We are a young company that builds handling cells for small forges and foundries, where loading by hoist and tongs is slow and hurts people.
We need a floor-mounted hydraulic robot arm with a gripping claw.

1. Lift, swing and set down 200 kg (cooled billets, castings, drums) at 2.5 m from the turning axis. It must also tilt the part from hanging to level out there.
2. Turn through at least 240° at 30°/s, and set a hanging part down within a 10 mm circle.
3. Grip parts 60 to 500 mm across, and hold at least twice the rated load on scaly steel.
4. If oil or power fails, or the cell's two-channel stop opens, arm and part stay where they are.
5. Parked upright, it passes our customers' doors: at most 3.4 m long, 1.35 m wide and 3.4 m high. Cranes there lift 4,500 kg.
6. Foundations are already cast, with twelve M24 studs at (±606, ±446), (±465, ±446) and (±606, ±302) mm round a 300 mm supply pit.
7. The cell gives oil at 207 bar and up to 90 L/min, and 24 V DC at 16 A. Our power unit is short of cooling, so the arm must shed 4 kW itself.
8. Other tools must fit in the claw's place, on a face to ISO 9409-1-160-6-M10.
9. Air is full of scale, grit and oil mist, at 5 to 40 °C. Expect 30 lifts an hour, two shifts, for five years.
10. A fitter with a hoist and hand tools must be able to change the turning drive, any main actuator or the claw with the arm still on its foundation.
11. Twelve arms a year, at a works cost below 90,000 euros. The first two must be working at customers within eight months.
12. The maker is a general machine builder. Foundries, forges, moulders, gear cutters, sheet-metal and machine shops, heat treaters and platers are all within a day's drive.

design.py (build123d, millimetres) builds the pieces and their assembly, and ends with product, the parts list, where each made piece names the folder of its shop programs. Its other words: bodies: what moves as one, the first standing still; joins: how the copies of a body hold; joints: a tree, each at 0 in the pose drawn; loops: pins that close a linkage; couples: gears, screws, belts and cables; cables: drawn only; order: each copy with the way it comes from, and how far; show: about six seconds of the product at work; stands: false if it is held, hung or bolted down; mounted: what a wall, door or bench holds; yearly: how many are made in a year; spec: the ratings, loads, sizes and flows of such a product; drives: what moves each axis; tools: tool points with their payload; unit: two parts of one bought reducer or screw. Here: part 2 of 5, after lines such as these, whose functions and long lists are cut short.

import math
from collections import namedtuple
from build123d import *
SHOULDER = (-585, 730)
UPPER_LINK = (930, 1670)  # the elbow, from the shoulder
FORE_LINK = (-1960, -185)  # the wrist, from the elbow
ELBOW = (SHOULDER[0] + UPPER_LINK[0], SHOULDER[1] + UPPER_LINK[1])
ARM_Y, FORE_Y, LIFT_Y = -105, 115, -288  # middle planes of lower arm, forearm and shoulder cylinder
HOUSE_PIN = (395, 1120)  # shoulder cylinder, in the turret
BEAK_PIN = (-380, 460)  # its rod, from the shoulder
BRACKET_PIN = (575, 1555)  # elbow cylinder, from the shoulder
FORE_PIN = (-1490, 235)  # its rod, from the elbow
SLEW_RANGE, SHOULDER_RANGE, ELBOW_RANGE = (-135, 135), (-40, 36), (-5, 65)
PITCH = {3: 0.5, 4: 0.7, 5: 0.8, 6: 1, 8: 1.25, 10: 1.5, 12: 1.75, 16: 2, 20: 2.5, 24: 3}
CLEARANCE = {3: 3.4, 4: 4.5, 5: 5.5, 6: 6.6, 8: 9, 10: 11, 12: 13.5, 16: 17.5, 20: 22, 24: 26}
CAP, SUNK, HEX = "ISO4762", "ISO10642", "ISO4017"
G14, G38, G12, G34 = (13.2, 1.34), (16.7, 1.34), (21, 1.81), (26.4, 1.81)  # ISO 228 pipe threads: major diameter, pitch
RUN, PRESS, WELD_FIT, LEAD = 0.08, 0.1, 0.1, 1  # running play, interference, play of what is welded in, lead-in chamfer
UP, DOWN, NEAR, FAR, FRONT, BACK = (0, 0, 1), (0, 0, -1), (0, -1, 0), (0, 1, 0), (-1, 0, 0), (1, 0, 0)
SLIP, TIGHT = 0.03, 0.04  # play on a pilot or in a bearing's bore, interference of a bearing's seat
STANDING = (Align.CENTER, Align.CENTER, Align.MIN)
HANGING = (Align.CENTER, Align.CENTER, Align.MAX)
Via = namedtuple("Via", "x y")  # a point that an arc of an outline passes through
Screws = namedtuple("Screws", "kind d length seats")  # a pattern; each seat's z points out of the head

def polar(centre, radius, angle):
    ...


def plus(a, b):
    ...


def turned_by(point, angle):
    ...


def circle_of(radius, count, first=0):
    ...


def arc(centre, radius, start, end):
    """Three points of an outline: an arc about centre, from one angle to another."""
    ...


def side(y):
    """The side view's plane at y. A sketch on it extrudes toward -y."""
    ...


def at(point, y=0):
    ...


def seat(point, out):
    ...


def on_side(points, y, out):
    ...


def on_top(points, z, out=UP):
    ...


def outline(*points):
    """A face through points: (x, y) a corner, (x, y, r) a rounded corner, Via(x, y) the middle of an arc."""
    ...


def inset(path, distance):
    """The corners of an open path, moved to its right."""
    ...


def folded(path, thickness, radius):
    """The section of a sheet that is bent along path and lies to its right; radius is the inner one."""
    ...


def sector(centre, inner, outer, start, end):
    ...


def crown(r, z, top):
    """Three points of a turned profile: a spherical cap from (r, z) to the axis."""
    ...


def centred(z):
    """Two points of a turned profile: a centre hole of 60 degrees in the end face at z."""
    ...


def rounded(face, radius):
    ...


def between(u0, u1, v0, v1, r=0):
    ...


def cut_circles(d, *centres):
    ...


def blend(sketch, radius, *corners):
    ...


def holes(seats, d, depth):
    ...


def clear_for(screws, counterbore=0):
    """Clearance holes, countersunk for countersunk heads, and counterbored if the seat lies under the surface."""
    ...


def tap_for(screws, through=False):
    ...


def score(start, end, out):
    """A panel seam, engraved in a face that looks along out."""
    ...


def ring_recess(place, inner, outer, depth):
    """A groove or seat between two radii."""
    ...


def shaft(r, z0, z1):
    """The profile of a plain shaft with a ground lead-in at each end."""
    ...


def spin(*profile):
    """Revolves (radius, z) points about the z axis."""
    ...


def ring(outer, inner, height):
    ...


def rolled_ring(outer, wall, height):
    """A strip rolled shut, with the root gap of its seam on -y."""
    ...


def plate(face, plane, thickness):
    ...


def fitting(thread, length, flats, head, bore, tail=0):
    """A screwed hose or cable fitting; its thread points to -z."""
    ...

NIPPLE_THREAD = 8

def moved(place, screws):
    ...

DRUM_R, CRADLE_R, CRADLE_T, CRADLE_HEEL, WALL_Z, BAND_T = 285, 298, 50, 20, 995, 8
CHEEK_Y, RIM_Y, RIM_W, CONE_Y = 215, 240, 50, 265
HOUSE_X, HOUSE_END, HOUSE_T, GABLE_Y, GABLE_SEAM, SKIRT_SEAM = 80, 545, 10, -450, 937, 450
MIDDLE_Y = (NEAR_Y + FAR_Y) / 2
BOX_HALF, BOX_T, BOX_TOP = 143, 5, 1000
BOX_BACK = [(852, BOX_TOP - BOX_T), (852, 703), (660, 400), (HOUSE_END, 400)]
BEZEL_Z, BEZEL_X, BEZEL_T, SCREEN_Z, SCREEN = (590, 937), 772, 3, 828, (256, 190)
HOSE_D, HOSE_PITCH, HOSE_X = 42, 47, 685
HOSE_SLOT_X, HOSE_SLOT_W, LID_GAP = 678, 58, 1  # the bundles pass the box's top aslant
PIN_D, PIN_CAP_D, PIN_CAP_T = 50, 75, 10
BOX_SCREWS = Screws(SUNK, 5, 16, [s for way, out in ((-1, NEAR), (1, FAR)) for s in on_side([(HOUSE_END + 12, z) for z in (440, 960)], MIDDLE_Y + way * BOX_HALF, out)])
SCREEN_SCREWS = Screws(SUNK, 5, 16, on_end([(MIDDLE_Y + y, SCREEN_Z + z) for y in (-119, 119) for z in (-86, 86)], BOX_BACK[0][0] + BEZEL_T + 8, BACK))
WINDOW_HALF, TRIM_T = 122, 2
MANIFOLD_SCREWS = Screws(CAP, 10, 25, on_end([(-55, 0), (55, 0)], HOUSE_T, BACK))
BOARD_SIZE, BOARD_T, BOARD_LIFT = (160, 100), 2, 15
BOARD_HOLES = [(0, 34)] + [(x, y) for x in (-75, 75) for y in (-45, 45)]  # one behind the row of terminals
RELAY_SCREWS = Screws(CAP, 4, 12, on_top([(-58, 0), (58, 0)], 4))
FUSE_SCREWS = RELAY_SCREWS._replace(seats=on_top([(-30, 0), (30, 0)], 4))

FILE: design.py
def make_box_rail():
    with BuildPart() as part:
        with BuildSketch(Plane.XY.offset(415)):
            add(between(HOUSE_END, HOUSE_END + 25, -10, 10))
        extrude(amount=570)
        holes(on_side([(s.position.X, s.position.Z) for s in BOX_SCREWS.seats[:2]], -10, NEAR), BOX_SCREWS.d, 20)
    return part.part


def box_side(out):
    y = MIDDLE_Y + out[1] * BOX_HALF
    with BuildPart() as part:
        with BuildSketch(side(y)):
            add(outline(BOX_BACK[0], (*BOX_BACK[1], 12), (*BOX_BACK[2], 12), BOX_BACK[3], (HOUSE_END, BOX_BACK[0][1])))
        extrude(amount=out[1] * BOX_T)
        clear_for(BOX_SCREWS)
        for z in (SKIRT_SEAM, GABLE_SEAM):
            score((HOUSE_END, y, z), (BOX_BACK[0][0], y, z), out)
    return part.part


def make_near_box_side():
    return box_side(NEAR)


def make_far_box_side():
    return box_side(FAR)


def screen_window():
    return between(MIDDLE_Y - 110, MIDDLE_Y + 110, SCREEN_Z - 78, SCREEN_Z + 78, 4)


def make_box_back():
    (x0, z0), (x1, z1) = BOX_BACK[1:3]
    seam_x = x0 + (x1 - x0) * (SKIRT_SEAM - z0) / (z1 - z0)
    with BuildPart() as part:
        with BuildSketch(side(MIDDLE_Y + BOX_HALF - BOX_T)):
            add(folded(BOX_BACK, BOX_T, 8))
        extrude(amount=2 * (BOX_HALF - BOX_T))
        extrude(Plane.YZ.offset(BOX_BACK[0][0] - BOX_T) * screen_window(), BOX_T, dir=BACK, mode=Mode.SUBTRACT)
        tap_for(SCREEN_SCREWS, through=True)
        score((seam_x, MIDDLE_Y - BOX_HALF, SKIRT_SEAM), (seam_x, MIDDLE_Y + BOX_HALF, SKIRT_SEAM), (z0 - z1, 0, x1 - x0))
    return part.part


def box_lid(x0, x1):
    """The box's top is parted along the hoses' slot, so that the box comes off and leaves them in place."""
    with BuildPart() as part:
        with BuildSketch(Plane.XY.offset(BOX_TOP - BOX_T)):
            add(between(x0, x1, MIDDLE_Y - BOX_HALF, MIDDLE_Y + BOX_HALF, 2))
            with Locations((HOSE_SLOT_X, MIDDLE_Y)):
                SlotCenterToCenter(4 * HOSE_PITCH, HOSE_SLOT_W, rotation=90, mode=Mode.SUBTRACT)
        extrude(amount=BOX_T)
    return part.part


def make_box_top():
    return box_lid(HOSE_SLOT_X + LID_GAP / 2, BOX_BACK[0][0])


def make_box_ledge():
    return box_lid(HOUSE_END, HOSE_SLOT_X - LID_GAP / 2)


def make_slot_trim():  # lines one half of the hoses' slot
    with BuildPart() as part:
        with BuildSketch():
            SlotCenterToCenter(4 * HOSE_PITCH, HOSE_SLOT_W, rotation=90)
            SlotCenterToCenter(4 * HOSE_PITCH, HOSE_SLOT_W - 2 * TRIM_T, rotation=90, mode=Mode.SUBTRACT)
            add(between(LID_GAP / 2, HOSE_SLOT_W, -BOX_HALF, BOX_HALF), mode=Mode.INTERSECT)
        extrude(amount=-BOX_T)
    return part.part


def bezel_path():
    (x0, z0), (x1, z1) = BOX_BACK[1:3]
    return inset([(x0, BEZEL_Z[1]), (x0, z0), (x0 + (x1 - x0) * (BEZEL_Z[0] - z0) / (z1 - z0), BEZEL_Z[0])], -BEZEL_T)


def make_bezel():
    with BuildPart() as part:
        with BuildSketch(side(MIDDLE_Y + BOX_HALF + 0.5)):
            add(folded(bezel_path(), BEZEL_T, 12))
        extrude(amount=2 * BOX_HALF + 1)
        extrude(Plane.YZ.offset(BOX_BACK[0][0]) * screen_window(), BEZEL_T, dir=BACK, mode=Mode.SUBTRACT)
        holes(SCREEN_SCREWS.seats, CLEARANCE[SCREEN_SCREWS.d], 16)
    return part.part


def make_bezel_cheek():
    top, knee, foot = bezel_path()
    return plate(outline(top, (*knee, 15), foot, (BEZEL_X, foot[1]), (BEZEL_X, top[1])), side(BEZEL_T / 2), BEZEL_T)


def make_screen():
    """Operator panel with the motion controller in it."""
    face = BOX_BACK[0][0] + BEZEL_T
    with BuildPart() as part:
        with BuildSketch(Plane.YZ.offset(face)):
            with Locations((MIDDLE_Y, SCREEN_Z)):
                RectangleRounded(*SCREEN, 6)
        extrude(amount=8)
        with BuildSketch(Plane.YZ.offset(face)):
            with Locations((MIDDLE_Y, SCREEN_Z)):
                RectangleRounded(218, 154, 5)
        extrude(amount=-50)
        with BuildSketch(Plane.YZ.offset(face + 8)):
            with Locations((MIDDLE_Y, SCREEN_Z)):
                Rectangle(216, 152)
        extrude(amount=-4, mode=Mode.SUBTRACT)
        clear_for(SCREEN_SCREWS)
    return part.part


# Manifolds stand on the rear wall
MANIFOLD, STATIONS, GALLERY_D, GALLERY_X, GALLERY_Z, OUTLET_X = (75, 240, 90), (-82.5, -27.5, 27.5, 82.5), 19, -39, 27, -17
VALVE_BOLTS = [(-15.5, -20.25), (15.5, -20.25), (-16.25, 20.25), (16.25, 20.25)]  # ISO 4401 size 03
VALVE_A, VALVE_B, VALVE_P, VALVE_T = (0, -7.55), (0, 9.95), (10.4, 1.25), (-10.4, 1.25)
VALVE_AT = [seat((-MANIFOLD[0], y, 0), FRONT) * Rot(0, 0, 180) for y in STATIONS]
VALVE_SCREWS = Screws(CAP, 5, 50, on_top(VALVE_BOLTS, 42))
OUTLETS = [seat((OUTLET_X, y, way * MANIFOLD[2] / 2), (0, 0, way)) for y in STATIONS for way in (-1, 1)]
INLETS = [seat((GALLERY_X, way * MANIFOLD[1] / 2, z), (0, way, 0)) * Rot(0, 0, 180) for way in (-1, 1) for z in (GALLERY_Z, -GALLERY_Z)]
INLET_D, INLET_H = 30, 28


def make_manifold():
    depth, length, height = MANIFOLD
    with BuildPart() as part:
        Box(depth, length, height, align=(Align.MAX, Align.CENTER, Align.CENTER))
        holes(INLETS, GALLERY_D, length / 2)
        holes(INLETS, G12[0], 20)
        holes(OUTLETS, G38[0], 17)
        holes(OUTLETS, 9, height / 2 - 6)
        for valve in VALVE_AT:
            tap_for(moved(valve, VALVE_SCREWS))
            holes([valve * Pos(*port) for port in (VALVE_A, VALVE_B)], 7.5, depth + OUTLET_X + 2)
            for port, way in ((VALVE_P, 1), (VALVE_T, -1)):
                holes([valve * Pos(*port) * Rot(36 * way, 0, 0) * Pos(0, 0, 4)], 7, 48)
        tap_for(MANIFOLD_SCREWS)
    return part.part


def make_valve():
    with BuildPart() as part:
        Box(46, 68, 42, align=STANDING)
        with Locations((0, 0, 23)):
            Cylinder(21, 200, rotation=(90, 0, 0))
        with Locations((0, 68, 42), (0, -68, 42)):
            Box(28, 28, 30, align=STANDING)
        holes(VALVE_SCREWS.seats, CLEARANCE[5], 42)
        with Locations(*VALVE_SCREWS.seats):
            Cylinder(5, 5, align=STANDING, mode=Mode.SUBTRACT)
    return part.part


def make_port_plug():
    with BuildPart() as part:
        spin((0, -12), (G38[0] / 2, -12), (G38[0] / 2, 0), (11, 0), (11, 5), (0, 5))
        with BuildSketch(Plane.XY.offset(5)):
            RegularPolygon(4, 6, major_radius=False)
        extrude(amount=-7, mode=Mode.SUBTRACT)
    return part.part


def make_pressure_sensor():
    with BuildPart() as part:
        with BuildSketch():
            RegularPolygon(13.5, 6, major_radius=False)
        extrude(amount=10)
        spin((0, -14), (G12[0] / 2, -14), (G12[0] / 2, 0), (11, 0), (11, 32), (6, 32), (6, 40), (0, 40))
    return part.part


def make_driver_board():
    with BuildPart() as part:
        with BuildSketch():
            Rectangle(*BOARD_SIZE)
            cut_circles(3.2, *BOARD_HOLES)
        extrude(amount=BOARD_T)
    return part.part


def make_board_spacer():
    return ring(6, 3.4, BOARD_LIFT)


def make_safety_relay():
    with BuildPart() as part:
        Box(130, 45, 4, align=STANDING)
        Box(100, 45, 85, align=STANDING)
        clear_for(RELAY_SCREWS)
    return part.part


def make_fuse_block():
    with BuildPart() as part:
        Box(72, 40, 4, align=STANDING)
        Box(48, 40, 60, align=STANDING)
        clear_for(FUSE_SCREWS)
    return part.part


# ================================================================ shoulder and elbow pivots
# A flanged pin is fast in a boss on the far side. The lower arm's hub runs on it in two tapered roller bearings, back to back, between two lip seals.
#   The retainer draws pin, boss, seal ring and both cones together; the seal ring is ground at assembly until the bearings have 0.05 of preload.
#   With a cylinder stalled at 207 bar, the bearing next to it has 430 kN of its 585 (shoulder) or 300 of its 390 (elbow), and the pins 230 and 155 MPa.
# Their pieces are drawn along z, which points to the near side from y = 0.
Taper = namedtuple("Taper", "name outer width cup")
Pivot = namedtuple("Pivot", "pin boss hub seal bearing")
SHOULDER_PIVOT, ELBOW_PIVOT = Pivot(140, 200, 250, 180, Taper("32028 X", 210, 45, 34)), Pivot(100, 160, 190, 120, Taper("33020", 150, 39, 32.5))
BOSS_L, PIN_FLANGE_T, SEAL_RING_T, PIN_END, RETAINER_T, LIP_SEAL_T, CUP_SHOULDER = 215, 18, 19, 150, 17, 15, 8
MAGNET_Z, MAGNET_L, ENCODER_D, ENCODER_T = PIN_END + RETAINER_T, 19, 90, 12
HUB_Z = (3, MAGNET_Z)
CONES_AT = [Pos(0, 0, SEAL_RING_T), Pos(0, 0, PIN_END) * Rot(180, 0, 0)]
LIP_SEALS_AT = [Pos(0, 0, HUB_Z[0]), Pos(0, 0, HUB_Z[1]) * Rot(180, 0, 0)]
MAGNET_ROOM, WELD_BEVEL = 36, 6  # the welds at a boss's ends fill its bevels, and are dressed flush
NIPPLE_Z, NIPPLE_ANGLE, GUN_HOLE = sum(HUB_Z) / 2, {SHOULDER_PIVOT: 100, ELBOW_PIVOT: 190}, 24  # a grease gun goes in between the ribs
INLET_ANGLE, INLET_HOLE = -25, HOSE_D + 4  # where a bundle enters the elbow's drum
ENCODER_SCREWS = Screws(SUNK, 4, 18, on_top([(-34, 0), (34, 0)], ENCODER_T))


def flange_screws(pivot):
    return Screws(CAP, 10, 25, on_top(circle_of(pivot.pin / 2 + 16, 4, 45), -BOSS_L - PIN_FLANGE_T + 10, DOWN))


def retainer_screws(pivot):
    return Screws(SUNK, 12, 40, on_top(circle_of(pivot.pin / 2 - 16, 6), MAGNET_Z))


def nipple_at(pivot):
    """Grease goes in between the two bearings."""
    return Rot(0, 0, NIPPLE_ANGLE[pivot]) * seat((pivot.hub / 2, 0, NIPPLE_Z), BACK)


CONE_SCREW = Screws(SUNK, 8, 50, on_top([(0, 0)], -CONE_Y, DOWN))


def pivot_boss(pivot):
    r, bore = pivot.boss / 2, pivot.pin / 2
    with BuildPart() as part:
        spin((bore + LEAD, 0), (r - WELD_BEVEL, 0), (r, -WELD_BEVEL), (r, WELD_BEVEL - BOSS_L), (r - WELD_BEVEL, -BOSS_L), (bore + LEAD, -BOSS_L), (bore, LEAD - BOSS_L), (bore, -LEAD))
        tap_for(flange_screws(pivot))
    return part.part


def cup_seats(pivot):
    """From and to along z, of the far and the near seat."""
    return (HUB_Z[0], SEAL_RING_T + pivot.bearing.width), (PIN_END - pivot.bearing.width, HUB_Z[1])


def pivot_hub(pivot):
    r, bore, ledge = pivot.hub / 2, (pivot.bearing.outer - TIGHT) / 2, pivot.bearing.outer / 2 - CUP_SHOULDER
    (z0, z1), (z2, z3) = cup_seats(pivot)
    with BuildPart() as part:
        spin((bore + LEAD, z0), (r - LEAD, z0), (r, z0 + LEAD), (r, z3 - LEAD), (r - LEAD, z3), (bore + LEAD, z3), (bore, z3 - LEAD),
             (bore, z2), (ledge, z2), (ledge, z1), (bore, z1), (bore, z0 + LEAD))
        holes([nipple_at(pivot)], NIPPLE_THREAD, r - ledge + 2)
    return part.part


def pivot_pin(pivot):
    r, flange, back = (pivot.pin - SLIP) / 2, pivot.pin / 2 + 28, -BOSS_L - PIN_FLANGE_T
    with BuildPart() as part:
        spin(*centred(PIN_END)[::-1], (r - LEAD, PIN_END), (r, PIN_END - 3), (r, -BOSS_L), (flange, -BOSS_L), (flange, back + LEAD), (flange - LEAD, back), (0, back))
        clear_for(flange_screws(pivot), 10)
        tap_for(retainer_screws(pivot))
        if pivot is SHOULDER_PIVOT:
            tap_for(CONE_SCREW)
    return part.part


def raceway(pivot, gap):
    """The two ends of the cup's raceway, from the cone's back face at z = 0."""
    _, outer, width, cup = pivot.bearing
    return [(outer / 2 - 4 - gap, width - cup), (outer / 2 - 4 - gap - cup * math.tan(math.radians(15)), width)]


def bearing_cone(pivot):
    """The inner ring with its rollers."""
    with BuildPart() as part:
        spin((pivot.pin / 2, 0), (pivot.seal / 2, 0), *raceway(pivot, 0.05), (pivot.pin / 2, pivot.bearing.width))
    return part.part


def bearing_cup(pivot):
    _, outer, width, cup = pivot.bearing
    with BuildPart() as part:
        spin(*raceway(pivot, 0), (outer / 2, width), (outer / 2, width - cup))
    return part.part


def lip_seal(pivot):
    """DIN 3760. Its lip looks outward, against dirt, and lets spent grease pass."""
    r, outer = pivot.seal / 2, pivot.bearing.outer / 2
    with BuildPart() as part:
        spin((outer, 0), (outer, LIP_SEAL_T), (r + 1, LIP_SEAL_T), (r, 8), (r, 5), (r + 3, 5), (r + 4, LIP_SEAL_T - 3), (outer - 3, LIP_SEAL_T - 3), (outer - 3, 0))
    return part.part


def seal_ring(pivot):
    r, bore = pivot.seal / 2, (pivot.pin + RUN) / 2
    with BuildPart() as part:
        spin((bore + LEAD, 0), (r, 0), (r, SEAL_RING_T - 3), (r - LEAD, SEAL_RING_T), (bore, SEAL_RING_T), (bore, LEAD))
    return part.part


def retainer(pivot):
    r = pivot.seal / 2
    with BuildPart() as part:
        spin((0, PIN_END), (r - LEAD, PIN_END), (r, PIN_END + 3), (r, MAGNET_Z), (0, MAGNET_Z))
        clear_for(retainer_screws(pivot))
        holes(on_top([(0, 0)], MAGNET_Z), 8, RETAINER_T)
    return part.part


def make_shoulder_boss():
    return pivot_boss(SHOULDER_PIVOT)


def make_elbow_boss():
    return pivot_boss(ELBOW_PIVOT)


def make_shoulder_hub():
    return pivot_hub(SHOULDER_PIVOT)


def make_elbow_hub():
    return pivot_hub(ELBOW_PIVOT)


def make_shoulder_pin():
    return pivot_pin(SHOULDER_PIVOT)


def make_elbow_pin():
    return pivot_pin(ELBOW_PIVOT)


def make_shoulder_seal_ring():
    return seal_ring(SHOULDER_PIVOT)


def make_elbow_seal_ring():
    return seal_ring(ELBOW_PIVOT)


def make_shoulder_retainer():
    return retainer(SHOULDER_PIVOT)


def make_elbow_retainer():
    return retainer(ELBOW_PIVOT)


def make_encoder():
    with BuildPart() as part:
        spin((0, 0), (ENCODER_D / 2, 0), (ENCODER_D / 2, ENCODER_T - 2), (ENCODER_D / 2 - 2, ENCODER_T), (0, ENCODER_T))
        clear_for(ENCODER_SCREWS)
    return part.part


def make_encoder_magnet():
    with BuildPart() as part:
        with BuildSketch():
            RegularPolygon(8.5, 6, major_radius=False)
        extrude(amount=MAGNET_L)
        Cylinder(4, 9, align=HANGING)
    return part.part


def make_grease_nipple():
    return fitting((NIPPLE_THREAD, PITCH[NIPPLE_THREAD]), 6, 9, 4, 2.5, 6)


def make_cone_cap():
    """Covers the shoulder pin's flange; z points to the near side."""
    with BuildPart() as part:
        spin((165, -CHEEK_Y), (165, -CHEEK_Y - 6), (134, 2 - CONE_Y), (128, -CONE_Y), (0, -CONE_Y), (0, 12 - CONE_Y), (125, 12 - CONE_Y), (152, -CHEEK_Y))
        clear_for(CONE_SCREW)
    return part.part


# ================================================================ lower arm, about the shoulder
RIB_T, RIB_GAP, WEB_T, SPACER_TUBE = 50, 100, 10, (45, 35)
RIB_OUT = RIB_GAP / 2 + RIB_T
BOW_R, SLOT_R, FIN_TOE_R = 1462, (1288, 1390), 1486  # both links are bowed on these radii; only the forearm is slotted
ROOT_R = 30  # in the inside corners where the ribs' chords are bent most
ARM_BOW, FORE_BOW = (1147, 375), (-850, -935)  # centres of the bows
ELBOW_R, SHELL_T, HUB_DISC_T = 215, 8, 20
ARM_NEAR, ARM_FAR = ARM_Y - RIB_OUT, ARM_Y + RIB_OUT
COLLAR_Z, COLLAR_FRONT, COLLAR_BACK = (385, 535), -313, -18
LEAD_HOLE, LEAD_EXIT = 12, (-90, 900)  # the shoulder encoder's lead leaves through the near rib, at half its depth
BEAK = [(-372, COLLAR_Z[0]), (-495, BEAK_PIN[1]), (-372, COLLAR_Z[1])]
BEAK_T, BEAK_R, BEAK_BACK, BEAK_HALF = 6, 16, -190, 53  # the cheeks end clear of the cylinder's head when its piston bottoms
BEAK_TAIL = [(-241, 220), (-360, 353)]
BEAK_STRUT, BEAK_STRUT_T, BEAK_LIP = [BEAK_TAIL[0], (-363, 368)], 30, 0.04  # the strut between the cheeks; the share of their flanks that the nose leaves bare
ARM_FIN = [(-118, 1345, 330), (322, 1603)]
ARM_WEB = [(-292, 770), (-165, 1150), (40, 1315)]
BRACKET_TILT, BRACKET_HALF, BEAM_U, BEAM_T, BRACKET_GAP = 27, 60, -160, 50, 70
BRACKET_KNEE = (135, 235, -80)  # the beam's far end, the far cheek's outer face, and its foot
GUARD_R, GUARD_T, ARM_GUARD_W, FORE_GUARD_W = 1452, 6, 180, 130
STANDOFF_R, STANDOFF_D = 1420, 30
REEL_R, REEL_T, REEL_DROP = 35, 26, 50
NEAR_GUARD, FAR_GUARD, FORE_GUARD = (168.6, 114.2, 1322), (172.8, 136, 1195), (131.2, 60, 1320)  # from, to, the skirt's inner radius
NEAR_POSTS, FAR_POSTS, FORE_POSTS = (164, 142, 120), (168, 154, 140), (121, 94, 67)
ARM_SPACERS = [polar(ARM_BOW, r, a) for r, a in ((1250, 165), (1250, 148), (1250, 131), (1425, 132), (1425, 119))]
SHOULDER_CAP_AT, CROSS_CAP_AT = seat((0, ARM_NEAR, 0), NEAR), seat((UPPER_LINK[0], ARM_NEAR, UPPER_LINK[1]), NEAR)
SHOULDER_RIM, SHOULDER_LIP, CROSS_RIM, CROSS_TOP, CROSS_TURN = 15, 38, 50, 6, 20
SHOULDER_BOLT_R = 260
SHOULDER_CAP_SCREWS = Screws(SUNK, 8, 50, on_top([(-SHOULDER_BOLT_R, 0)], SHOULDER_LIP))
SHOULDER_RIM_SCREWS = Screws(SUNK, 8, 30, on_top(circle_of(SHOULDER_BOLT_R, 4, 30)[::3], SHOULDER_RIM))
CROSS_CAP_SCREWS = Screws(SUNK, 8, 70, on_top(circle_of(192, 3, 75), CROSS_RIM))
CROSS_SCREWS = Screws(SUNK, 3, 10, on_top(circle_of(85, 2, CROSS_TURN), CROSS_TOP + 3))
SHOULDER_ENCODER_AT = Pos(0, 0, MAGNET_Z + MAGNET_L + 1 + ARM_NEAR)
ELBOW_ENCODER_AT = SHOULDER_ENCODER_AT * Pos(0, 0, ENCODER_T) * Rot(180, 0, 0)

def bracket(a, u):
    """A point of the elbow cylinder's bracket: along the arm and up from its pin."""
    return plus(BRACKET_PIN, turned_by((a, u), BRACKET_TILT))


def beak_nose(less):
    a, b, c = inset(BEAK, less)
    return [a, (*b, BEAK_R + BEAK_T - less), c]


def guard_screws(centre, angles, y, out):
    return Screws(SUNK, 6, 20, on_side([polar(centre, STANDOFF_R, a) for a in angles], y, out))


NEAR_GUARD_SCREWS = guard_screws(ARM_BOW, NEAR_POSTS, ARM_NEAR - ARM_GUARD_W, NEAR)
FAR_GUARD_SCREWS = guard_screws(ARM_BOW, FAR_POSTS, ARM_FAR + ARM_GUARD_W, FAR)


def arm_rib(y, shoulder_hole, elbow_hole, lightened=False):
    inner_nose, front_chord = beak_nose(BEAK_T + WELD_FIT / 2), arc(ARM_BOW, BOW_R, 173.7, 164.5)
    with BuildPart() as part:
        with BuildSketch(side(y)) as profile:
            add(outline((-DRUM_R, 0), (COLLAR_FRONT, COLLAR_Z[0]), (inner_nose[0][0], COLLAR_Z[0]), *inner_nose, (inner_nose[2][0], COLLAR_Z[1]),
                        *front_chord, polar(ARM_BOW, FIN_TOE_R, 164.3), *ARM_FIN, *arc(ARM_BOW, BOW_R, 123.3, 104),
                        polar(UPPER_LINK, ELBOW_R, 280), bracket(BRACKET_HALF + 8, BEAM_U), bracket(-BRACKET_HALF - 8, BEAM_U), Via(185, 1120),
                        (COLLAR_BACK, COLLAR_Z[1]), (COLLAR_BACK, COLLAR_Z[0] - 5), Via(65, 300), polar((0, 0), DRUM_R - 2, 47)))
            Circle(DRUM_R)
            with Locations(UPPER_LINK):
                Circle(ELBOW_R)
            blend(profile, ROOT_R, front_chord[0])
            add(outline(*[(*bracket(a, u), 8) for a, u in ((72, -60), (134, -60), (134, 55), (72, 55))]), mode=Mode.SUBTRACT)
            cut_circles(shoulder_hole, (0, 0))
            cut_circles(elbow_hole, UPPER_LINK)
            cut_circles(PIN_D + 12, BEAK_PIN, BRACKET_PIN)
            if lightened:
                cut_circles(95, *circle_of(200, 6))
                cut_circles(62, *[plus(UPPER_LINK, p) for p in circle_of(150, 6)])
            else:
                cut_circles(LEAD_HOLE, LEAD_EXIT)
        extrude(amount=RIB_T)
        if not lightened:
            tap_for(moved(SHOULDER_CAP_AT, SHOULDER_CAP_SCREWS))
            tap_for(moved(SHOULDER_CAP_AT, SHOULDER_RIM_SCREWS))
            tap_for(moved(CROSS_CAP_AT, CROSS_CAP_SCREWS))
    return part.part


def make_near_arm_rib():
    return arm_rib(ARM_NEAR + RIB_T, 486, 346)


def make_far_arm_rib():
    return arm_rib(ARM_FAR, SHOULDER_PIVOT.hub + WELD_FIT, ELBOW_PIVOT.hub + WELD_FIT, lightened=True)


def pierced_shell(radius, pivot):
    with BuildPart() as part:
        add(rolled_ring(2 * radius - 2, SHELL_T, RIB_GAP))
        holes([Pos(0, 0, ARM_Y + RIB_GAP / 2) * nipple_at(pivot) * Pos(0, 0, radius - pivot.hub / 2)], GUN_HOLE, 30)
        if pivot is ELBOW_PIVOT:
            holes([Rot(0, 0, INLET_ANGLE) * seat((radius, 0, RIB_GAP / 2), BACK)], INLET_HOLE, 30)
    return part.part


def make_shoulder_shell():
    return pierced_shell(DRUM_R, SHOULDER_PIVOT)


def make_elbow_shell():
    return rolled_ring(2 * ELBOW_R - 2, SHELL_T, RIB_GAP)


def make_hose_shell():
    """The elbow's band that a hose enters."""
    return pierced_shell(ELBOW_R, ELBOW_PIVOT)


def hub_disc(radius, pivot):
    with BuildPart() as part:
        with BuildSketch():
            Circle(radius - 1 - SHELL_T - WELD_FIT / 2)
            cut_circles(pivot.hub + WELD_FIT, (0, 0))
            cut_circles(24, *circle_of(pivot.hub / 2 + 22, 2, 90))  # for the encoder's lead
        extrude(amount=HUB_DISC_T)
    return part.part


def make_shoulder_disc():
    return hub_disc(DRUM_R, SHOULDER_PIVOT)


def make_elbow_disc():
    return hub_disc(ELBOW_R, ELBOW_PIVOT)


def make_rib_spacer():
    return ring(*SPACER_TUBE, RIB_GAP)


def make_arm_web():
    return plate(folded(ARM_WEB, WEB_T, 40), side(ARM_Y + RIB_GAP / 2), RIB_GAP)


def beak_cheek(y, thickness, less):
    front = beak_nose(less)
    with BuildPart() as part:
        with BuildSketch(side(y)):
            add(outline(*front, (front[2][0] + 8, COLLAR_Z[1]), (BEAK_BACK, COLLAR_Z[1]), (BEAK_BACK, COLLAR_Z[0]), *BEAK_TAIL))
            cut_circles(PIN_D, BEAK_PIN)
        extrude(amount=thickness)
    return part.part


def make_outer_beak():
    return beak_cheek(LIFT_Y - BEAK_HALF, 20, 0)


def make_inner_beak():
    return beak_cheek(ARM_NEAR, ARM_NEAR - LIFT_Y - BEAK_HALF, BEAK_T + WELD_FIT / 2)


def make_beak_strut():
    return plate(outline(*BEAK_STRUT, *inset(BEAK_STRUT, BEAK_STRUT_T)[::-1]), side(LIFT_Y + BEAK_HALF), 2 * BEAK_HALF)


def make_beak_nose():
    lip = lambda p: (p[0] - BEAK_LIP * (p[0] - BEAK[1][0]), p[1] - BEAK_LIP * (p[1] - BEAK[1][1]))
    return plate(folded([lip(BEAK[0]), BEAK[1], lip(BEAK[2])], BEAK_T, BEAK_R), side(ARM_FAR), ARM_FAR - LIFT_Y + BEAK_HALF)


def make_near_collar():
    return plate(between(BEAK_BACK, COLLAR_BACK + 12, *COLLAR_Z), side(ARM_NEAR), 10)


def make_far_collar():
    with BuildPart() as part:
        with BuildSketch(side(ARM_FAR + 12)):
            add(outline(*beak_nose(0), (COLLAR_BACK + 12, COLLAR_Z[1]), (COLLAR_BACK + 12, COLLAR_Z[0])))
            cut_circles(PIN_D + 2, BEAK_PIN)
        extrude(amount=12)
    return part.part


def make_rear_collar():
    return plate(between(ARM_NEAR, ARM_FAR, COLLAR_Z[0], COLLAR_Z[1] - 2), Plane.YZ.offset(COLLAR_BACK), 12)


BRACKET_AT = at(BRACKET_PIN) * Rot(0, -BRACKET_TILT, 0)  # the bracket's pieces: x along the arm, z up from the pin


def bracket_cheek(foot):
    with BuildPart() as part:
        with BuildSketch(side(0)):
            add(outline((-BRACKET_HALF, foot), (BRACKET_HALF, foot), (BRACKET_HALF, 45), (25, 85), (-25, 85), (-BRACKET_HALF, 45)))
            cut_circles(PIN_D, (0, 0))
        extrude(amount=RIB_T)
    return part.part


def make_bracket_cheek():
    return bracket_cheek(BEAM_U)


def make_far_bracket_cheek():
    return bracket_cheek(BRACKET_KNEE[2])


def make_bracket_beam():
    knee, out, foot = BRACKET_KNEE
    low = BEAM_U - BEAM_T
    section = outline((ARM_NEAR - RIB_T, low), (knee, low), (knee - 25, BEAM_U), (ARM_NEAR - RIB_T, BEAM_U))
    return plate(section, Plane.YZ.offset(-BRACKET_HALF), 2 * BRACKET_HALF)


BRACKET_STRUT = [(BRACKET_KNEE[0], BEAM_U - BEAM_T), BRACKET_KNEE[1:]]


def make_bracket_strut():
    """A mitred flat bar between the beam and the far cheek."""
    a, b = (Vector(*p) for p in BRACKET_STRUT)
    along = (b - a).normalized()
    inner = a + Vector(-along.Y, along.X) * 40
    mitre = Vector(-25, BEAM_T)
    foot = a + mitre * (40 / (along.X * mitre.Y - along.Y * mitre.X))
    head = inner + along * ((b.Y - inner.Y) / along.Y)
    return plate(outline(*[tuple(p)[:2] for p in (a, b, head, foot)]), Plane.YZ.offset(-BRACKET_HALF), 2 * BRACKET_HALF)


def standoff(length, d=STANDOFF_D):
    with BuildPart() as part:
        Cylinder(d / 2, length, align=HANGING)
        holes([Pos()], 6, 18)
    return part.part


def make_arm_standoff():
    return standoff(ARM_GUARD_W - GUARD_T)


def make_forearm_standoff():
    return standoff(FORE_GUARD_W - GUARD_T)


def make_hose_reel():  # clips round a standoff; its cord holds a bundle up under the guard
    with BuildPart() as part:
        with BuildSketch():
            Circle(STANDOFF_D / 2 + 4)
            with Locations((REEL_DROP, 0)):
                Circle(REEL_R)
            cut_circles(STANDOFF_D, (0, 0))
        extrude(amount=REEL_T)
    return part.part


def skirt(centre, guard, y, screws, run_out=(0, 0)):
    start, end, inner = guard
    with BuildPart() as part:
        with BuildSketch(side(y)):
            add(outline(*arc(centre, GUARD_R, start, end), *arc(centre, inner, end + run_out[1], start - run_out[0])))
        extrude(amount=GUARD_T)
        clear_for(screws)
    return part.part


def guard_top(centre, guard, y, width):
    return plate(sector(centre, GUARD_R - GUARD_T, GUARD_R, guard[1], guard[0]), side(y), width - GUARD_T - 2)


def make_near_skirt():
    return skirt(ARM_BOW, NEAR_GUARD, ARM_NEAR - ARM_GUARD_W + GUARD_T, NEAR_GUARD_SCREWS, (1.2, 4))


def make_far_skirt():
    return skirt(ARM_BOW, FAR_GUARD, ARM_FAR + ARM_GUARD_W, FAR_GUARD_SCREWS)


def make_near_guard():
    return guard_top(ARM_BOW, NEAR_GUARD, ARM_NEAR - 2, ARM_GUARD_W)


def make_far_guard():
    return guard_top(ARM_BOW, FAR_GUARD, ARM_FAR + ARM_GUARD_W - GUARD_T, ARM_GUARD_W)


# The cast caps are drawn along z from the rib's face.
def shoulder_cap_casting():
    floor = SHOULDER_ENCODER_AT.position.Z
    with BuildPart() as part:
        spin((DRUM_R, 0), (DRUM_R - 1, SHOULDER_RIM, 4), (230, SHOULDER_RIM, 4), (214, -36, 8), (168, -36, 8), (136, -8, 8), (58, -8, 3), (53, floor, 3), (0, floor),
             (0, floor - 8), (60, floor - 8, 3), (66, -16, 4), (133, -16, 8), (165, -44, 8), (220, -44, 10), (SHOULDER_CAP_SEAT, 0))
        with BuildSketch(Plane.XZ.rotated((0, 0, 55))):  # the raised lip over the front half
            add(outline((DRUM_R - 6, SHOULDER_RIM), (DRUM_R - 8, SHOULDER_LIP, 4), (238, SHOULDER_LIP, 4), (235, SHOULDER_RIM)))
        revolve(axis=Axis.Z, revolution_arc=215)
    return part.part


def make_shoulder_cap():
    with BuildPart() as part:
        add(shoulder_cap_casting())
        clear_for(SHOULDER_CAP_SCREWS)
        clear_for(SHOULDER_RIM_SCREWS)
        holes([SHOULDER_ENCODER_AT], MAGNET_ROOM, 9)
        holes([SHOULDER_ENCODER_AT * Pos(0, 32)], 8.5, 9)  # for the encoder's lead
        tap_for(moved(SHOULDER_ENCODER_AT, ENCODER_SCREWS), through=True)
    return part.part


def cross_cap_casting():
    roof = SHOULDER_ENCODER_AT.position.Z + ENCODER_T
    with BuildPart() as part:
        spin((ELBOW_R, 0), (ELBOW_R - 2, CROSS_RIM, 8), (166, CROSS_RIM, 8), (154, -32, 8), (130, -32, 3), Via(122, -6), (104, CROSS_TOP), (0, CROSS_TOP),
             (0, roof), (102, roof, 8), (122, -40, 4), (162, -40, 15), (CROSS_CAP_SEAT, 0))
    return part.part


def make_cross_cap():
    with BuildPart() as part:
        add(cross_cap_casting())
        clear_for(CROSS_CAP_SCREWS)
        tap_for(CROSS_SCREWS, through=True)
        tap_for(moved(ELBOW_ENCODER_AT, ENCODER_SCREWS))
    return part.part


def make_cross():
    with BuildPart() as part:
        with BuildSketch(Plane.XY.offset(CROSS_TOP)):
            for turn in (0, 90):
                RectangleRounded(216, 60, 3, rotation=CROSS_TURN + turn)
        extrude(amount=3)
        clear_for(CROSS_SCREWS)
    return part.part


# ================================================================ forearm, about the elbow
FORE_NEAR, FORE_FAR = FORE_Y - RIB_OUT, FORE_Y + RIB_OUT
WRIST_R, WRIST_GAP = 215, 3
FORE_FIN = [(-1190, 614, 330), (-700, 542)]  # its top is the robot's highest point
FORE_WEB = [(-1005, 565), (-700, 528)]
FORE_SPACERS = [polar(FORE_BOW, r, a) for r, a in ((1245, 72), (1425, 70), (1425, 108), (1425, 124))]
TOE_BLOCK = (polar(FORE_LINK, 275, 62), 45)
DOME_CAP_AT, WRIST_DOME_AT = seat((0, FORE_FAR, 0), FAR), seat((FORE_LINK[0], FORE_FAR, FORE_LINK[1]), FAR)
DOME_SEAT, DOME_TOP, DOME_BOLT_R, DOME_FOOT_R = 97, 128, 102, 21
WRIST_DOME_TOP, WRIST_DOME_T = 78, 8
SHOULDER_CAP_SEAT, CROSS_CAP_SEAT, DOME_CAP_SEAT, WRIST_DOME_SEAT = 234, 170, 190, 184  # inner radii of the faced rings that the caps lie on
DOME_BOLTS = Screws(HEX, 20, 120, on_top(circle_of(DOME_BOLT_R, 3, 2), DOME_SEAT))
WRIST_DOME_SCREWS = Screws(SUNK, 6, 50, on_top(circle_of(200, 3, 30), 35))
FORE_GUARD_SCREWS = [guard_screws(FORE_BOW, FORE_POSTS, y, out) for y, out in ((FORE_NEAR - FORE_GUARD_W, NEAR), (FORE_FAR + FORE_GUARD_W, FAR))]
ACTUATOR_AT = seat((FORE_LINK[0], FORE_FAR - RIB_T, FORE_LINK[1]), FAR)  # z runs to the far side from the far rib's inner face
ACTUATOR_TAIL, ACTUATOR_TAIL_D, ACTUATOR_OUT = 80, 150, -155
ACTUATOR_BOLTS = Screws(CAP, 12, 65, on_top(circle_of(95, 8, 22.5), RIB_T))
PITCH_ENCODER_AT = Pos(0, 0, ACTUATOR_TAIL)
WAY_IN_W, WAY_IN_LINED = HOSE_D + 2 * TRIM_T + 3, (78, 212)  # the slot that leads the hose to the actuator, and the stretch of its flanks that is lined
PAD_SIZE, PAD_T = (130, 140), 20
FORE_PIN_TILT = 29


def forearm_rib(y, carries_wrist):
    toe, heel, corner_r = 88, 22, 5
    slot_low, slot_top = arc(FORE_BOW, SLOT_R[0], 64.5, 115.5), arc(FORE_BOW, SLOT_R[1], 115.7, 62)
    with BuildPart() as part:
        with BuildSketch(side(y)) as profile:
            add(outline(polar((0, 0), ELBOW_R, 52), *arc(FORE_BOW, BOW_R, 57, 82.5), *FORE_FIN[::-1], polar(FORE_BOW, FIN_TOE_R, 120.6), *arc(FORE_BOW, BOW_R, 120.9, 133),
                        polar(FORE_LINK, WRIST_R + 25, toe - 3), *arc(FORE_LINK, WRIST_R + WRIST_GAP - 10 * carries_wrist, toe, heel), Via(-1145, 238), (-470, 196), Via(-320, 112), polar((0, 0), ELBOW_R - 2, 190)))
            Circle(ELBOW_R)
            add(outline(*slot_low, *slot_top), mode=Mode.SUBTRACT)
            blend(profile, ROOT_R, slot_low[-1])
            blend(profile, corner_r, slot_low[0], slot_top[0], slot_top[-1])
            add(rounded(outline(*arc(FORE_BOW, SLOT_R[0], 121.9, 129), *arc(FORE_BOW, SLOT_R[1], 131.5, 121.7)), corner_r), mode=Mode.SUBTRACT)
            cut_circles(ELBOW_PIVOT.boss + WELD_FIT, (0, 0))
            cut_circles(76, *(circle_of(145, 3, 60) if carries_wrist else circle_of(145, 6)))  # lightening
            cut_circles(PIN_D, FORE_PIN)
            if carries_wrist:
                with Locations(FORE_LINK):
                    Circle(WRIST_R)
                cut_circles(ACTUATOR_TAIL_D + 3, FORE_LINK)
                with Locations(plus(FORE_LINK, (WRIST_R / 2 + 20, 0))):  # the hose's way in
                    Rectangle(WRIST_R, WAY_IN_W, mode=Mode.SUBTRACT)
        extrude(amount=RIB_T)
        if carries_wrist:
            tap_for(moved(DOME_CAP_AT, DOME_BOLTS), through=True)
            tap_for(moved(WRIST_DOME_AT, WRIST_DOME_SCREWS))
            clear_for(moved(ACTUATOR_AT, ACTUATOR_BOLTS))
    return part.part


def make_near_forearm_rib():
    return forearm_rib(FORE_NEAR + RIB_T, False)


def make_far_forearm_rib():
    return forearm_rib(FORE_FAR, True)


def make_rib_liner():  # keeps the hose off one cut flank of its way in
    return plate(between(*WAY_IN_LINED, -TRIM_T / 2, TRIM_T / 2), Plane.XY, RIB_T)


def make_elbow_band():
    """Closes the drum between the two links."""
    return ring(2 * ELBOW_R - 2, 2 * ELBOW_R - 42, 15)


def make_forearm_web():
    return plate(outline(*FORE_WEB, *inset(FORE_WEB, WEB_T)[::-1]), side(FORE_Y + RIB_GAP / 2), RIB_GAP)


def make_toe_block():
    return plate(between(-35, 35, -25, 25), Plane.XY, RIB_GAP)


def make_pin_pad():
    with BuildPart() as part:
        with BuildSketch():
            RectangleRounded(*PAD_SIZE, 6)
            cut_circles(PIN_D + 2, (0, 0))
        extrude(amount=PAD_T)
    return part.part


def make_near_forearm_skirt():
    return skirt(FORE_BOW, FORE_GUARD, FORE_NEAR - FORE_GUARD_W + GUARD_T, FORE_GUARD_SCREWS[0], (8, 3))


def make_far_forearm_skirt():
    return skirt(FORE_BOW, FORE_GUARD, FORE_FAR + FORE_GUARD_W, FORE_GUARD_SCREWS[1], (8, 3))


def make_forearm_guard():
    return guard_top(FORE_BOW, FORE_GUARD, 0, FORE_GUARD_W)


def dome_cap_casting():
    """A dome with three sunk seats, each on a column that reaches down to the rib."""
    section, feet = Plane.XZ.rotated((0, 0, 62)), [Pos(s.position.X, s.position.Y, 0) for s in DOME_BOLTS.seats]
    with BuildPart() as column:
        spin((0, -1), (DOME_FOOT_R, -1), (DOME_FOOT_R + 2, DOME_SEAT - 12, 6), (39, DOME_SEAT - 10, 5), (66, DOME_TOP), (0, DOME_TOP))
    with BuildPart() as hollow:
        revolve(section * outline((0, 0), (DOME_CAP_SEAT, 0), (187, 60), Via(178, 82), *crown(156, 96.5, DOME_TOP - 10)), Axis.Z)
        with Locations(*feet):
            add(column.part, mode=Mode.SUBTRACT)
    with BuildPart() as part:
        revolve(section * outline((0, 0), (ELBOW_R, 0), (ELBOW_R - 1, 28, 5), (200, 28, 3), (197, 62), Via(186, 89), *crown(160, 106, DOME_TOP)), Axis.Z)
        add(hollow.part, mode=Mode.SUBTRACT)
        with Locations(*DOME_BOLTS.seats):
            Cone(32, 58, 36, align=STANDING, mode=Mode.SUBTRACT)
    return part.part


def make_dome_cap():
    with BuildPart() as part:
        add(dome_cap_casting())
        clear_for(DOME_BOLTS)
    return part.part


def wrist_dome_casting():
    with BuildPart() as part:
        spin((WRIST_R, 0), (WRIST_R - 1, 35, 6), (186, 35, 4), (172, 16, 4), (142, 16, 4), Via(127, 40), *crown(104, 56, WRIST_DOME_TOP), *crown(101, 49, WRIST_DOME_TOP - WRIST_DOME_T)[::-1],
             Via(122, 34), (136, 8, 4), (180, 8, 4), (WRIST_DOME_SEAT, 0))
    return part.part


def make_wrist_dome():
    with BuildPart() as part:
        add(wrist_dome_casting())
        clear_for(WRIST_DOME_SCREWS)
    return part.part


OUTPUT_BOLTS = Screws(CAP, 12, 35, on_top(circle_of(64, 12, 15), ACTUATOR_OUT - 15, DOWN))
ACTUATOR_SHAFT_END = ACTUATOR_TAIL - MAGNET_L - 1


def make_pitch_actuator():
    front = ACTUATOR_OUT + 28.2
    with BuildPart() as part:
        spin((50.05, front), (100, front), (100, -30), (110, -30), (110, 0), (ACTUATOR_TAIL_D / 2, 0), (ACTUATOR_TAIL_D / 2, ACTUATOR_TAIL), (20.05, ACTUATOR_TAIL),
             (20.05, 40.1), (60.05, 40.1), (60.05, 19.9), (50.05, 19.9))
        tap_for(ACTUATOR_BOLTS)
        tap_for(moved(PITCH_ENCODER_AT, ENCODER_SCREWS))
    return part.part


def make_pitch_shaft():  # the actuator's output
    with BuildPart() as part:
        spin((0, ACTUATOR_OUT), (80, ACTUATOR_OUT), (80, ACTUATOR_OUT + 28), (50, ACTUATOR_OUT + 28), (50, 20), (60, 20), (60, 40), (20, 40), (20, ACTUATOR_SHAFT_END), (0, ACTUATOR_SHAFT_END))
        tap_for(OUTPUT_BOLTS)
        holes(on_top([(0, 0)], ACTUATOR_SHAFT_END), 8, 13)
    return part.part


# ================================================================ main cylinders
# Tie-rod cylinders, drawn along z from the rear pin, whose axis is y. No seam of them that holds pressure is welded: four rods of grade 10.9 in the corners of the
#   square sleeve press base and head onto the ground ends of the barrel, with 400 kN (shoulder) and 230 kN (elbow). The piston bottoms
#   5 mm past each end of the arm's range
Ram = namedtuple("Ram", "bore barrel rod flats sleeve tie tie_at pipe_at shortest longest")
BASE_EYE_R, ROD_EYE_R, EYE_T, EYE_FOOT, ROD_EYE_L, EYE_LIP_D = 58, 50, 35, 50, 90, 68
EYE_BEARING, EYE_INNER_D = (75, 28), 56  # spherical plain bearing GE 50 UK-2RS: its PTFE lining takes no grease, and bears 442 kN
EYE_SEAT_L = (EYE_T + EYE_BEARING[1]) / 2
ROD_THREAD, ROD_FLAT_L, ROD_FLAT_END, OVERRUN = 24, 30, 8, 5  # the rod is held by its flats while the eye is tightened with 900 Nm, which preloads the stud with 240 kN
BASE_T, VALVE_PAD, HEAD_T, HEAD_BEVEL, NOSE_L, SLEEVE_WALL = 40, 20, 44, 6, 14, 4
PILOT_L, PILOT_NOTCH, PISTON_L, PISTON_SPIGOT = 7, (8, 3), 46, 5
STATIC_CORD, FACE_GROOVE, FACE_SEAL_D = 2, (3, 1.5), 30  # the O-rings' cord, and the width and depth of their grooves in faces
PIPE, SOCKET_L, SOCKET_GROOVE = (12, 9), 14, (15.1, 2.6, 5)  # to the rod side; the groove's diameter, width and depth under the face
PORT_D, PORT_Y, PORT_SEAL_D, CAP_PORT_X, HEAD_PORT_DEEP = 10, (0, 38), 13, 33, 30  # the ports' y: behind the piston, and on the rod side
MOUTH_L, MOUTH_ANGLE = 1.5, 30  # the barrel's lead-in for the piston's seal
POST_STOP, POST_SPIGOT = 50, (30, 12)
Seal, BAND_DEPTH, GROOVE_PLAY = namedtuple("Seal", "z width depth"), 1.5, 0.3
HEAD_SEALS = [Seal(4, 15, BAND_DEPTH), Seal(26, 11, 5), Seal(49, 5, 4)]  # guide band, rod seal and wiper, from the barrel's end
PISTON_SEALS = [Seal(3, 9.7, BAND_DEPTH), Seal(19.85, 6.3, 7.75), Seal(33.3, 9.7, BAND_DEPTH)]  # guide band, seal and guide band, from the piston's back
SEAL_GAP, BAND_PLAY, SQUEEZE = 0.25, 0.2, 0.14  # between metal and metal, all round, since only the guide bands touch; their play; the seals' oversize
LIFT_PINS = (HOUSE_PIN, plus(SHOULDER, BEAK_PIN))
REACH_PINS = (plus(SHOULDER, BRACKET_PIN), plus(ELBOW, FORE_PIN))


def lift_length(angle):
    return math.dist(HOUSE_PIN, plus(SHOULDER, turned_by(BEAK_PIN, angle)))


def reach_length(angle):
    return math.dist(REACH_PINS[0], plus(ELBOW, turned_by(FORE_PIN, -angle)))


def end_lengths(length, limits):
    return math.floor(length(limits[0])) - OVERRUN, math.ceil(length(limits[1])) + OVERRUN


LIFT = Ram(115, 130, 70, 60, 140, 16, (48, 56.5), (59.5, 40), *end_lengths(lift_length, SHOULDER_RANGE))
REACH = Ram(90, 110, 55, 46, 120, 12, (38, 49), (49.5, 36.5), *end_lengths(reach_length, ELBOW_RANGE))
BARREL_Z = EYE_FOOT + BASE_T
BARREL_END = BARREL_Z + 2 * PILOT_L + PISTON_L + LIFT.longest - LIFT.shortest
HEAD_END, PISTON_BACK = BARREL_END + HEAD_T, PISTON_SPIGOT - PISTON_L
END_FACES = [seat((0, 0, BARREL_Z), UP), seat((0, 0, BARREL_END), DOWN)]
PISTON_SCREW = Screws(CAP, 20, 55, on_top([(0, 0)], PISTON_BACK + 21, DOWN))
HOLDING_BLOCK = (116, BASE_T, 36)
HOLDING_SCREWS = Screws(CAP, 8, 50, on_top([(x, y) for x in (-50, 50) for y in (-12, 12)], HOLDING_BLOCK[2]))
HOLDING_PORTS = on_top([(y, 0) for y in PORT_Y], 0, DOWN)


def aim(pins, y):
    (x0, z0), (x1, z1) = pins
    return Location(Plane((x0, y, z0), x_dir=(z1 - z0, 0, x0 - x1), z_dir=(x1 - x0, 0, z1 - z0)))


def rod_length(ram):
    return ram.longest - ROD_EYE_L - (BARREL_END - PILOT_L) + PISTON_SPIGOT


def tie_seats(ram):
    return on_top([(i * ram.tie_at[0], k * ram.tie_at[1]) for i in (-1, 1) for k in (-1, 1)], EYE_FOOT, DOWN)


def tie_ends(ram):
    """How far a tie rod stands out behind the base, and how far it reaches from there into the head."""
    return round(1.2 * ram.tie + 0.5), BARREL_END - EYE_FOOT + round(1.65 * ram.tie)


def holding_at(ram):
    return seat((ram.sleeve / 2 + VALVE_PAD, 0, EYE_FOOT + BASE_T / 2), BACK)


def pilot_radii(ram):
    return ram.rod / 2 + 14.5, (ram.bore - RUN) / 2


def sockets(ram):
    """Where the pipe for the rod side is plugged into base and head, in a corner of the sleeve."""
    return [Pos(*ram.pipe_at) * face for face in END_FACES]


def eye(radius, length, foot, tapped):
    """The bearing is pressed in from +y, against a lip."""
    with BuildPart() as part:
        with BuildSketch(side(EYE_T / 2)):
            add(outline(*arc((0, 0), radius, 165, 375), (foot / 2, length), (-foot / 2, length)))
            cut_circles(EYE_LIP_D, (0, 0))
        extrude(amount=EYE_T)
        holes(on_side([(0, 0)], EYE_T / 2, FAR), EYE_BEARING[0] - TIGHT, EYE_SEAT_L)
        if tapped:
            holes(on_top([(0, 0)], length), ROD_THREAD, 42)
    return part.part


def make_base_eye():
    return eye(BASE_EYE_R, EYE_FOOT, 90, False)


def make_rod_eye():
    return eye(ROD_EYE_R, ROD_EYE_L, 70, True)


def make_eye_bearing():
    with BuildPart() as part:
        for d, width in (EYE_BEARING, (EYE_INNER_D, EYE_T)):
            with BuildSketch(side(width / 2)):
                Circle(d / 2)
                cut_circles(PIN_D, (0, 0))
            extrude(amount=width)
    return part.part


def make_rod_stud():
    return ring(ROD_THREAD, 0, 62)


def oil_ways(ram, end):
    """The crossing drillings of base (0) or head (1): each one's mouth, looking out, its diameter and its depth."""
    socket, pad = sockets(ram)[end], holding_at(ram)
    if end:
        meet = Vector(*ram.pipe_at, BARREL_END + HEAD_PORT_DEEP)
        mouth = Vector(*ram.pipe_at).normalized() * (ram.rod / 2 + 8) + Vector(0, 0, BARREL_END)  # slanted, from beside the rod
        return [(socket, PIPE[1], HEAD_PORT_DEEP + 3), (Location(Plane(mouth, z_dir=mouth - meet)) * Pos(0, 0, 6), PIPE[1], round((meet - mouth).length) + 6)]
    ports = [(pad * Pos(y, 0), PORT_D, pad.position.X - x + 3) for y, x in zip(PORT_Y, (CAP_PORT_X, ram.pipe_at[0]))]
    return [*ports, (socket, PIPE[1], BASE_T / 2 + 3), (Pos(CAP_PORT_X, PORT_Y[0]) * END_FACES[0], PIPE[1], BASE_T / 2 + 1)]


def barrel_seat(ram, end):
    """Cuts what base and head share: the groove of the barrel's O-ring, the pipe's socket with its groove, the oil ways, and a notch that lets oil past a bottomed piston."""
    face, socket, (d, width, deep) = END_FACES[end], sockets(ram)[end], SOCKET_GROOVE
    extrude(*ring_recess(face, pilot_radii(ram)[1], pilot_radii(ram)[1] + FACE_GROOVE[0], FACE_GROOVE[1]), mode=Mode.SUBTRACT)
    holes([socket], PIPE[0], SOCKET_L)
    holes([socket * Pos(0, 0, -deep)], d, width)
    for mouth, bore, depth in oil_ways(ram, end):
        holes([mouth], bore, depth)
        with Locations(mouth * Pos(0, 0, -depth)):
            Cone(0, bore / 2, 0.3 * bore, align=HANGING, mode=Mode.SUBTRACT)
    with Locations(face * Pos(0, 0, PILOT_L)):
        Box(ram.bore + 2, *PILOT_NOTCH, align=HANGING, mode=Mode.SUBTRACT)


def cylinder_base(ram):
    edge, pad, (inner, outer) = ram.sleeve / 2, holding_at(ram), pilot_radii(ram)
    with BuildPart() as part:
        with BuildSketch(Plane.XY.offset(EYE_FOOT)):
            add(between(-edge, edge + VALVE_PAD, -edge, edge, 2 * SLEEVE_WALL))
            cut_circles(CLEARANCE[ram.tie], *[tuple(s.position)[:2] for s in tie_seats(ram)])
        extrude(amount=BASE_T)
        spin((inner, BARREL_Z), (outer, BARREL_Z), (outer, BARREL_Z + PILOT_L), (inner, BARREL_Z + PILOT_L))
        barrel_seat(ram, 0)
        tap_for(moved(pad, HOLDING_SCREWS))
        if ram is REACH:
            holes(END_FACES[:1], POST_SPIGOT[0] - TIGHT, POST_SPIGOT[1] + 2)
    return part.part


def barrel(ram):
    r, mouth = ram.bore / 2, MOUTH_L * math.tan(math.radians(MOUTH_ANGLE))
    with BuildPart() as part:
        spin((r, BARREL_Z), (r, BARREL_END - MOUTH_L), (r + mouth, BARREL_END), (ram.barrel / 2, BARREL_END), (ram.barrel / 2, BARREL_Z))
    return part.part


def groove(radius, z, depth, width=6):
    """Four points of a turned profile that runs toward +z: a seal's groove, sunk to radius + depth."""
    return [(radius, z - width / 2), (radius + depth, z - width / 2), (radius + depth, z + width / 2), (radius, z + width / 2)]


def head_blank(ram):
    """The head as it is turned, before it is milled square."""
    (inner, outer), bore, nose, rim = pilot_radii(ram), ram.rod / 2 + SEAL_GAP, ram.rod / 2 + 15, round(0.69 * ram.sleeve)
    front, end = BARREL_END - PILOT_L, HEAD_END + NOSE_L
    grooves = [p for s in HEAD_SEALS for p in groove(bore, BARREL_END + s.z + s.width / 2, s.depth - SEAL_GAP, s.width)]
    with BuildPart() as part:
        spin((inner, front), (outer - 0.5, front), (outer, front + 1), (outer, BARREL_END), (rim, BARREL_END), (rim, HEAD_END), (nose, HEAD_END), (nose, end - 3), (nose - 3, end),
             (bore + LEAD, end), (bore, end - LEAD), *grooves[::-1], (bore, BARREL_END + 0.5), (bore + 0.5, BARREL_END), (inner, BARREL_END))
    return part.part


def cylinder_head(ram):
    with BuildPart() as square:
        with BuildSketch(Plane.XY.offset(BARREL_END - PILOT_L)):
            RectangleRounded(ram.sleeve, ram.sleeve, 2 * SLEEVE_WALL)
        extrude(amount=PILOT_L + HEAD_T)
        chamfer(square.edges().group_by(Axis.Z)[-1], HEAD_BEVEL)
        with Locations((0, 0, HEAD_END)):
            Cylinder(ram.rod / 2 + 16, NOSE_L, align=STANDING)
    with BuildPart() as part:
        add(head_blank(ram))
        add(square.part, mode=Mode.INTERSECT)
        barrel_seat(ram, 1)
        holes(tie_seats(ram), ram.tie, tie_ends(ram)[1] + math.ceil(3.5 * PITCH[ram.tie]))
    return part.part


def sleeve(ram):
    """A cover only, set on the base in a bead of sealant. It is shorter than the barrel, and takes none of the tie rods' load."""
    with BuildPart() as part:
        with BuildSketch(Plane.XY.offset(BARREL_Z)):
            RectangleRounded(ram.sleeve, ram.sleeve, 2 * SLEEVE_WALL)
            RectangleRounded(ram.sleeve - 2 * SLEEVE_WALL, ram.sleeve - 2 * SLEEVE_WALL, SLEEVE_WALL, mode=Mode.SUBTRACT)
        extrude(amount=BARREL_END - BARREL_Z - 1)
    return part.part


def piston_blank(ram):
    """The rod stands in its recess at z = 0."""
    r, hole, recess = ram.bore / 2 - SEAL_GAP, CLEARANCE[PISTON_SCREW.d] / 2, ram.rod / 2
    grooves = [p for s in PISTON_SEALS for p in groove(r, PISTON_BACK + s.z + s.width / 2, SEAL_GAP - s.depth, s.width)]
    with BuildPart() as part:
        spin((hole, 0), (hole, PISTON_BACK + 21), (16.5, PISTON_BACK + 21), (16.5, PISTON_BACK), (r - 0.5, PISTON_BACK), (r, PISTON_BACK + LEAD), *grooves,
             (r, PISTON_SPIGOT - 0.5), (r - 0.5, PISTON_SPIGOT), (recess + 0.5, PISTON_SPIGOT), (recess, PISTON_SPIGOT - 0.5), (recess, 0))
    return part.part


def piston(ram):
    """An O-ring under the rod's end shuts the screw's hole; its groove has a wall on each side."""
    with BuildPart() as part:
        add(piston_blank(ram))
        extrude(*ring_recess(Pos(), FACE_SEAL_D / 2, FACE_SEAL_D / 2 + FACE_GROOVE[0], FACE_GROOVE[1]), mode=Mode.SUBTRACT)
    return part.part


def rod(ram):
    with BuildPart() as part:
        spin(*shaft((ram.rod - RUN) / 2, 0, rod_length(ram)))
        with Locations(*[(way * (ram.flats / 2 + 10), 0, rod_length(ram) - ROD_FLAT_END) for way in (-1, 1)]):
            Box(20, ram.rod, ROD_FLAT_L, align=HANGING, mode=Mode.SUBTRACT)
        tap_for(PISTON_SCREW)
        holes(on_top([(0, 0)], rod_length(ram)), ROD_THREAD, 42)
    return part.part


def guide_band(outer, inner, seal):
    """Cut from a roll of tape; its ends leave a gap."""
    return plate(sector((0, 0), inner / 2, outer / 2, 2, 358), Plane.XY, seal.width - GROOVE_PLAY)


def rod_ring(ram, seal):
    """A guide band, or a U-cup or wiper with its lips drawn free. The U-cup's look toward the oil, the wiper's outward."""
    r, groove_r, length, lip = ram.rod / 2, ram.rod / 2 + seal.depth, seal.width - GROOVE_PLAY, SQUEEZE * seal.depth / 2
    if seal.depth == BAND_DEPTH:
        return guide_band(2 * groove_r, ram.rod - RUN + BAND_PLAY, seal)
    section = [(r + 0.2, 1), (r + 0.2, 0.5), (r - lip, 0.1), (r + 0.8, 0), ((r + groove_r) / 2, 0.6), (groove_r - 0.8, 0), (groove_r + lip, 0.1), (groove_r - 0.2, 0.5), (groove_r - 0.2, 1)]
    with BuildPart() as part:
        spin(*[(x, length * (1 - share if seal is HEAD_SEALS[2] else share)) for x, share in section])
    return part.part

def piston_ring(ram, seal):
    """A guide band, or the seal with its two crowns drawn free."""
    r, groove_r, length, lip = ram.bore / 2, ram.bore / 2 - seal.depth, seal.width - GROOVE_PLAY, SQUEEZE * seal.depth / 2
    if seal.depth == BAND_DEPTH:
        return guide_band(ram.bore - BAND_PLAY, 2 * groove_r, seal)
    half = [(groove_r - lip, 2.3), (groove_r + 2.3, 0), (r - 2.3, 0), (r + lip, 2.3)]
    with BuildPart() as part:
        spin(*half, *[(x, length - z) for x, z in half[::-1]])
    return part.part


def make_transfer_pipe():
    with BuildPart() as part:
        spin(*shaft((PIPE[0] - RUN) / 2, BARREL_Z - SOCKET_L + 0.5, BARREL_END + SOCKET_L - 0.5))
        holes(on_top([(0, 0)], BARREL_END + SOCKET_L), PIPE[1], BARREL_END)
    return part.part


def make_stop_post():
    """Stands in the elbow's base, and ends its shorter stroke."""
    r, spigot, end = POST_STOP / 2, POST_SPIGOT[0] / 2, BARREL_END - PILOT_L - PISTON_L - REACH.longest + REACH.shortest - BARREL_Z
    with BuildPart() as part:
        spin((0, -POST_SPIGOT[1]), (spigot - 0.5, -POST_SPIGOT[1]), (spigot, LEAD - POST_SPIGOT[1]), (spigot, 0), (r, 0), (r, end - 0.5), (r - 0.5, end), (0, end))
    return part.part


def make_holding_valve():
    """Lies on the base's milled pad, with an O-ring round each port and its four screws outside both."""
    with BuildPart() as part:
        Box(*HOLDING_BLOCK, align=STANDING)
        clear_for(HOLDING_SCREWS)
        holes(HOLDING_PORTS, PORT_SEAL_D + 2 * STATIC_CORD, FACE_GROOVE[1])
        holes(HOLDING_PORTS, PORT_D, 12)
    return part.part


def make_shoulder_base():
    return cylinder_base(LIFT)


def make_elbow_base():
    return cylinder_base(REACH)


def make_shoulder_barrel():
    return barrel(LIFT)


def make_elbow_barrel():
    return barrel(REACH)


def make_shoulder_head():
    return cylinder_head(LIFT)


def make_elbow_head():
    return cylinder_head(REACH)


def make_shoulder_sleeve():
    return sleeve(LIFT)


def make_elbow_sleeve():
    return sleeve(REACH)


def make_shoulder_piston():
    return piston(LIFT)


def make_elbow_piston():
    return piston(REACH)


def make_shoulder_rod():
    return rod(LIFT)
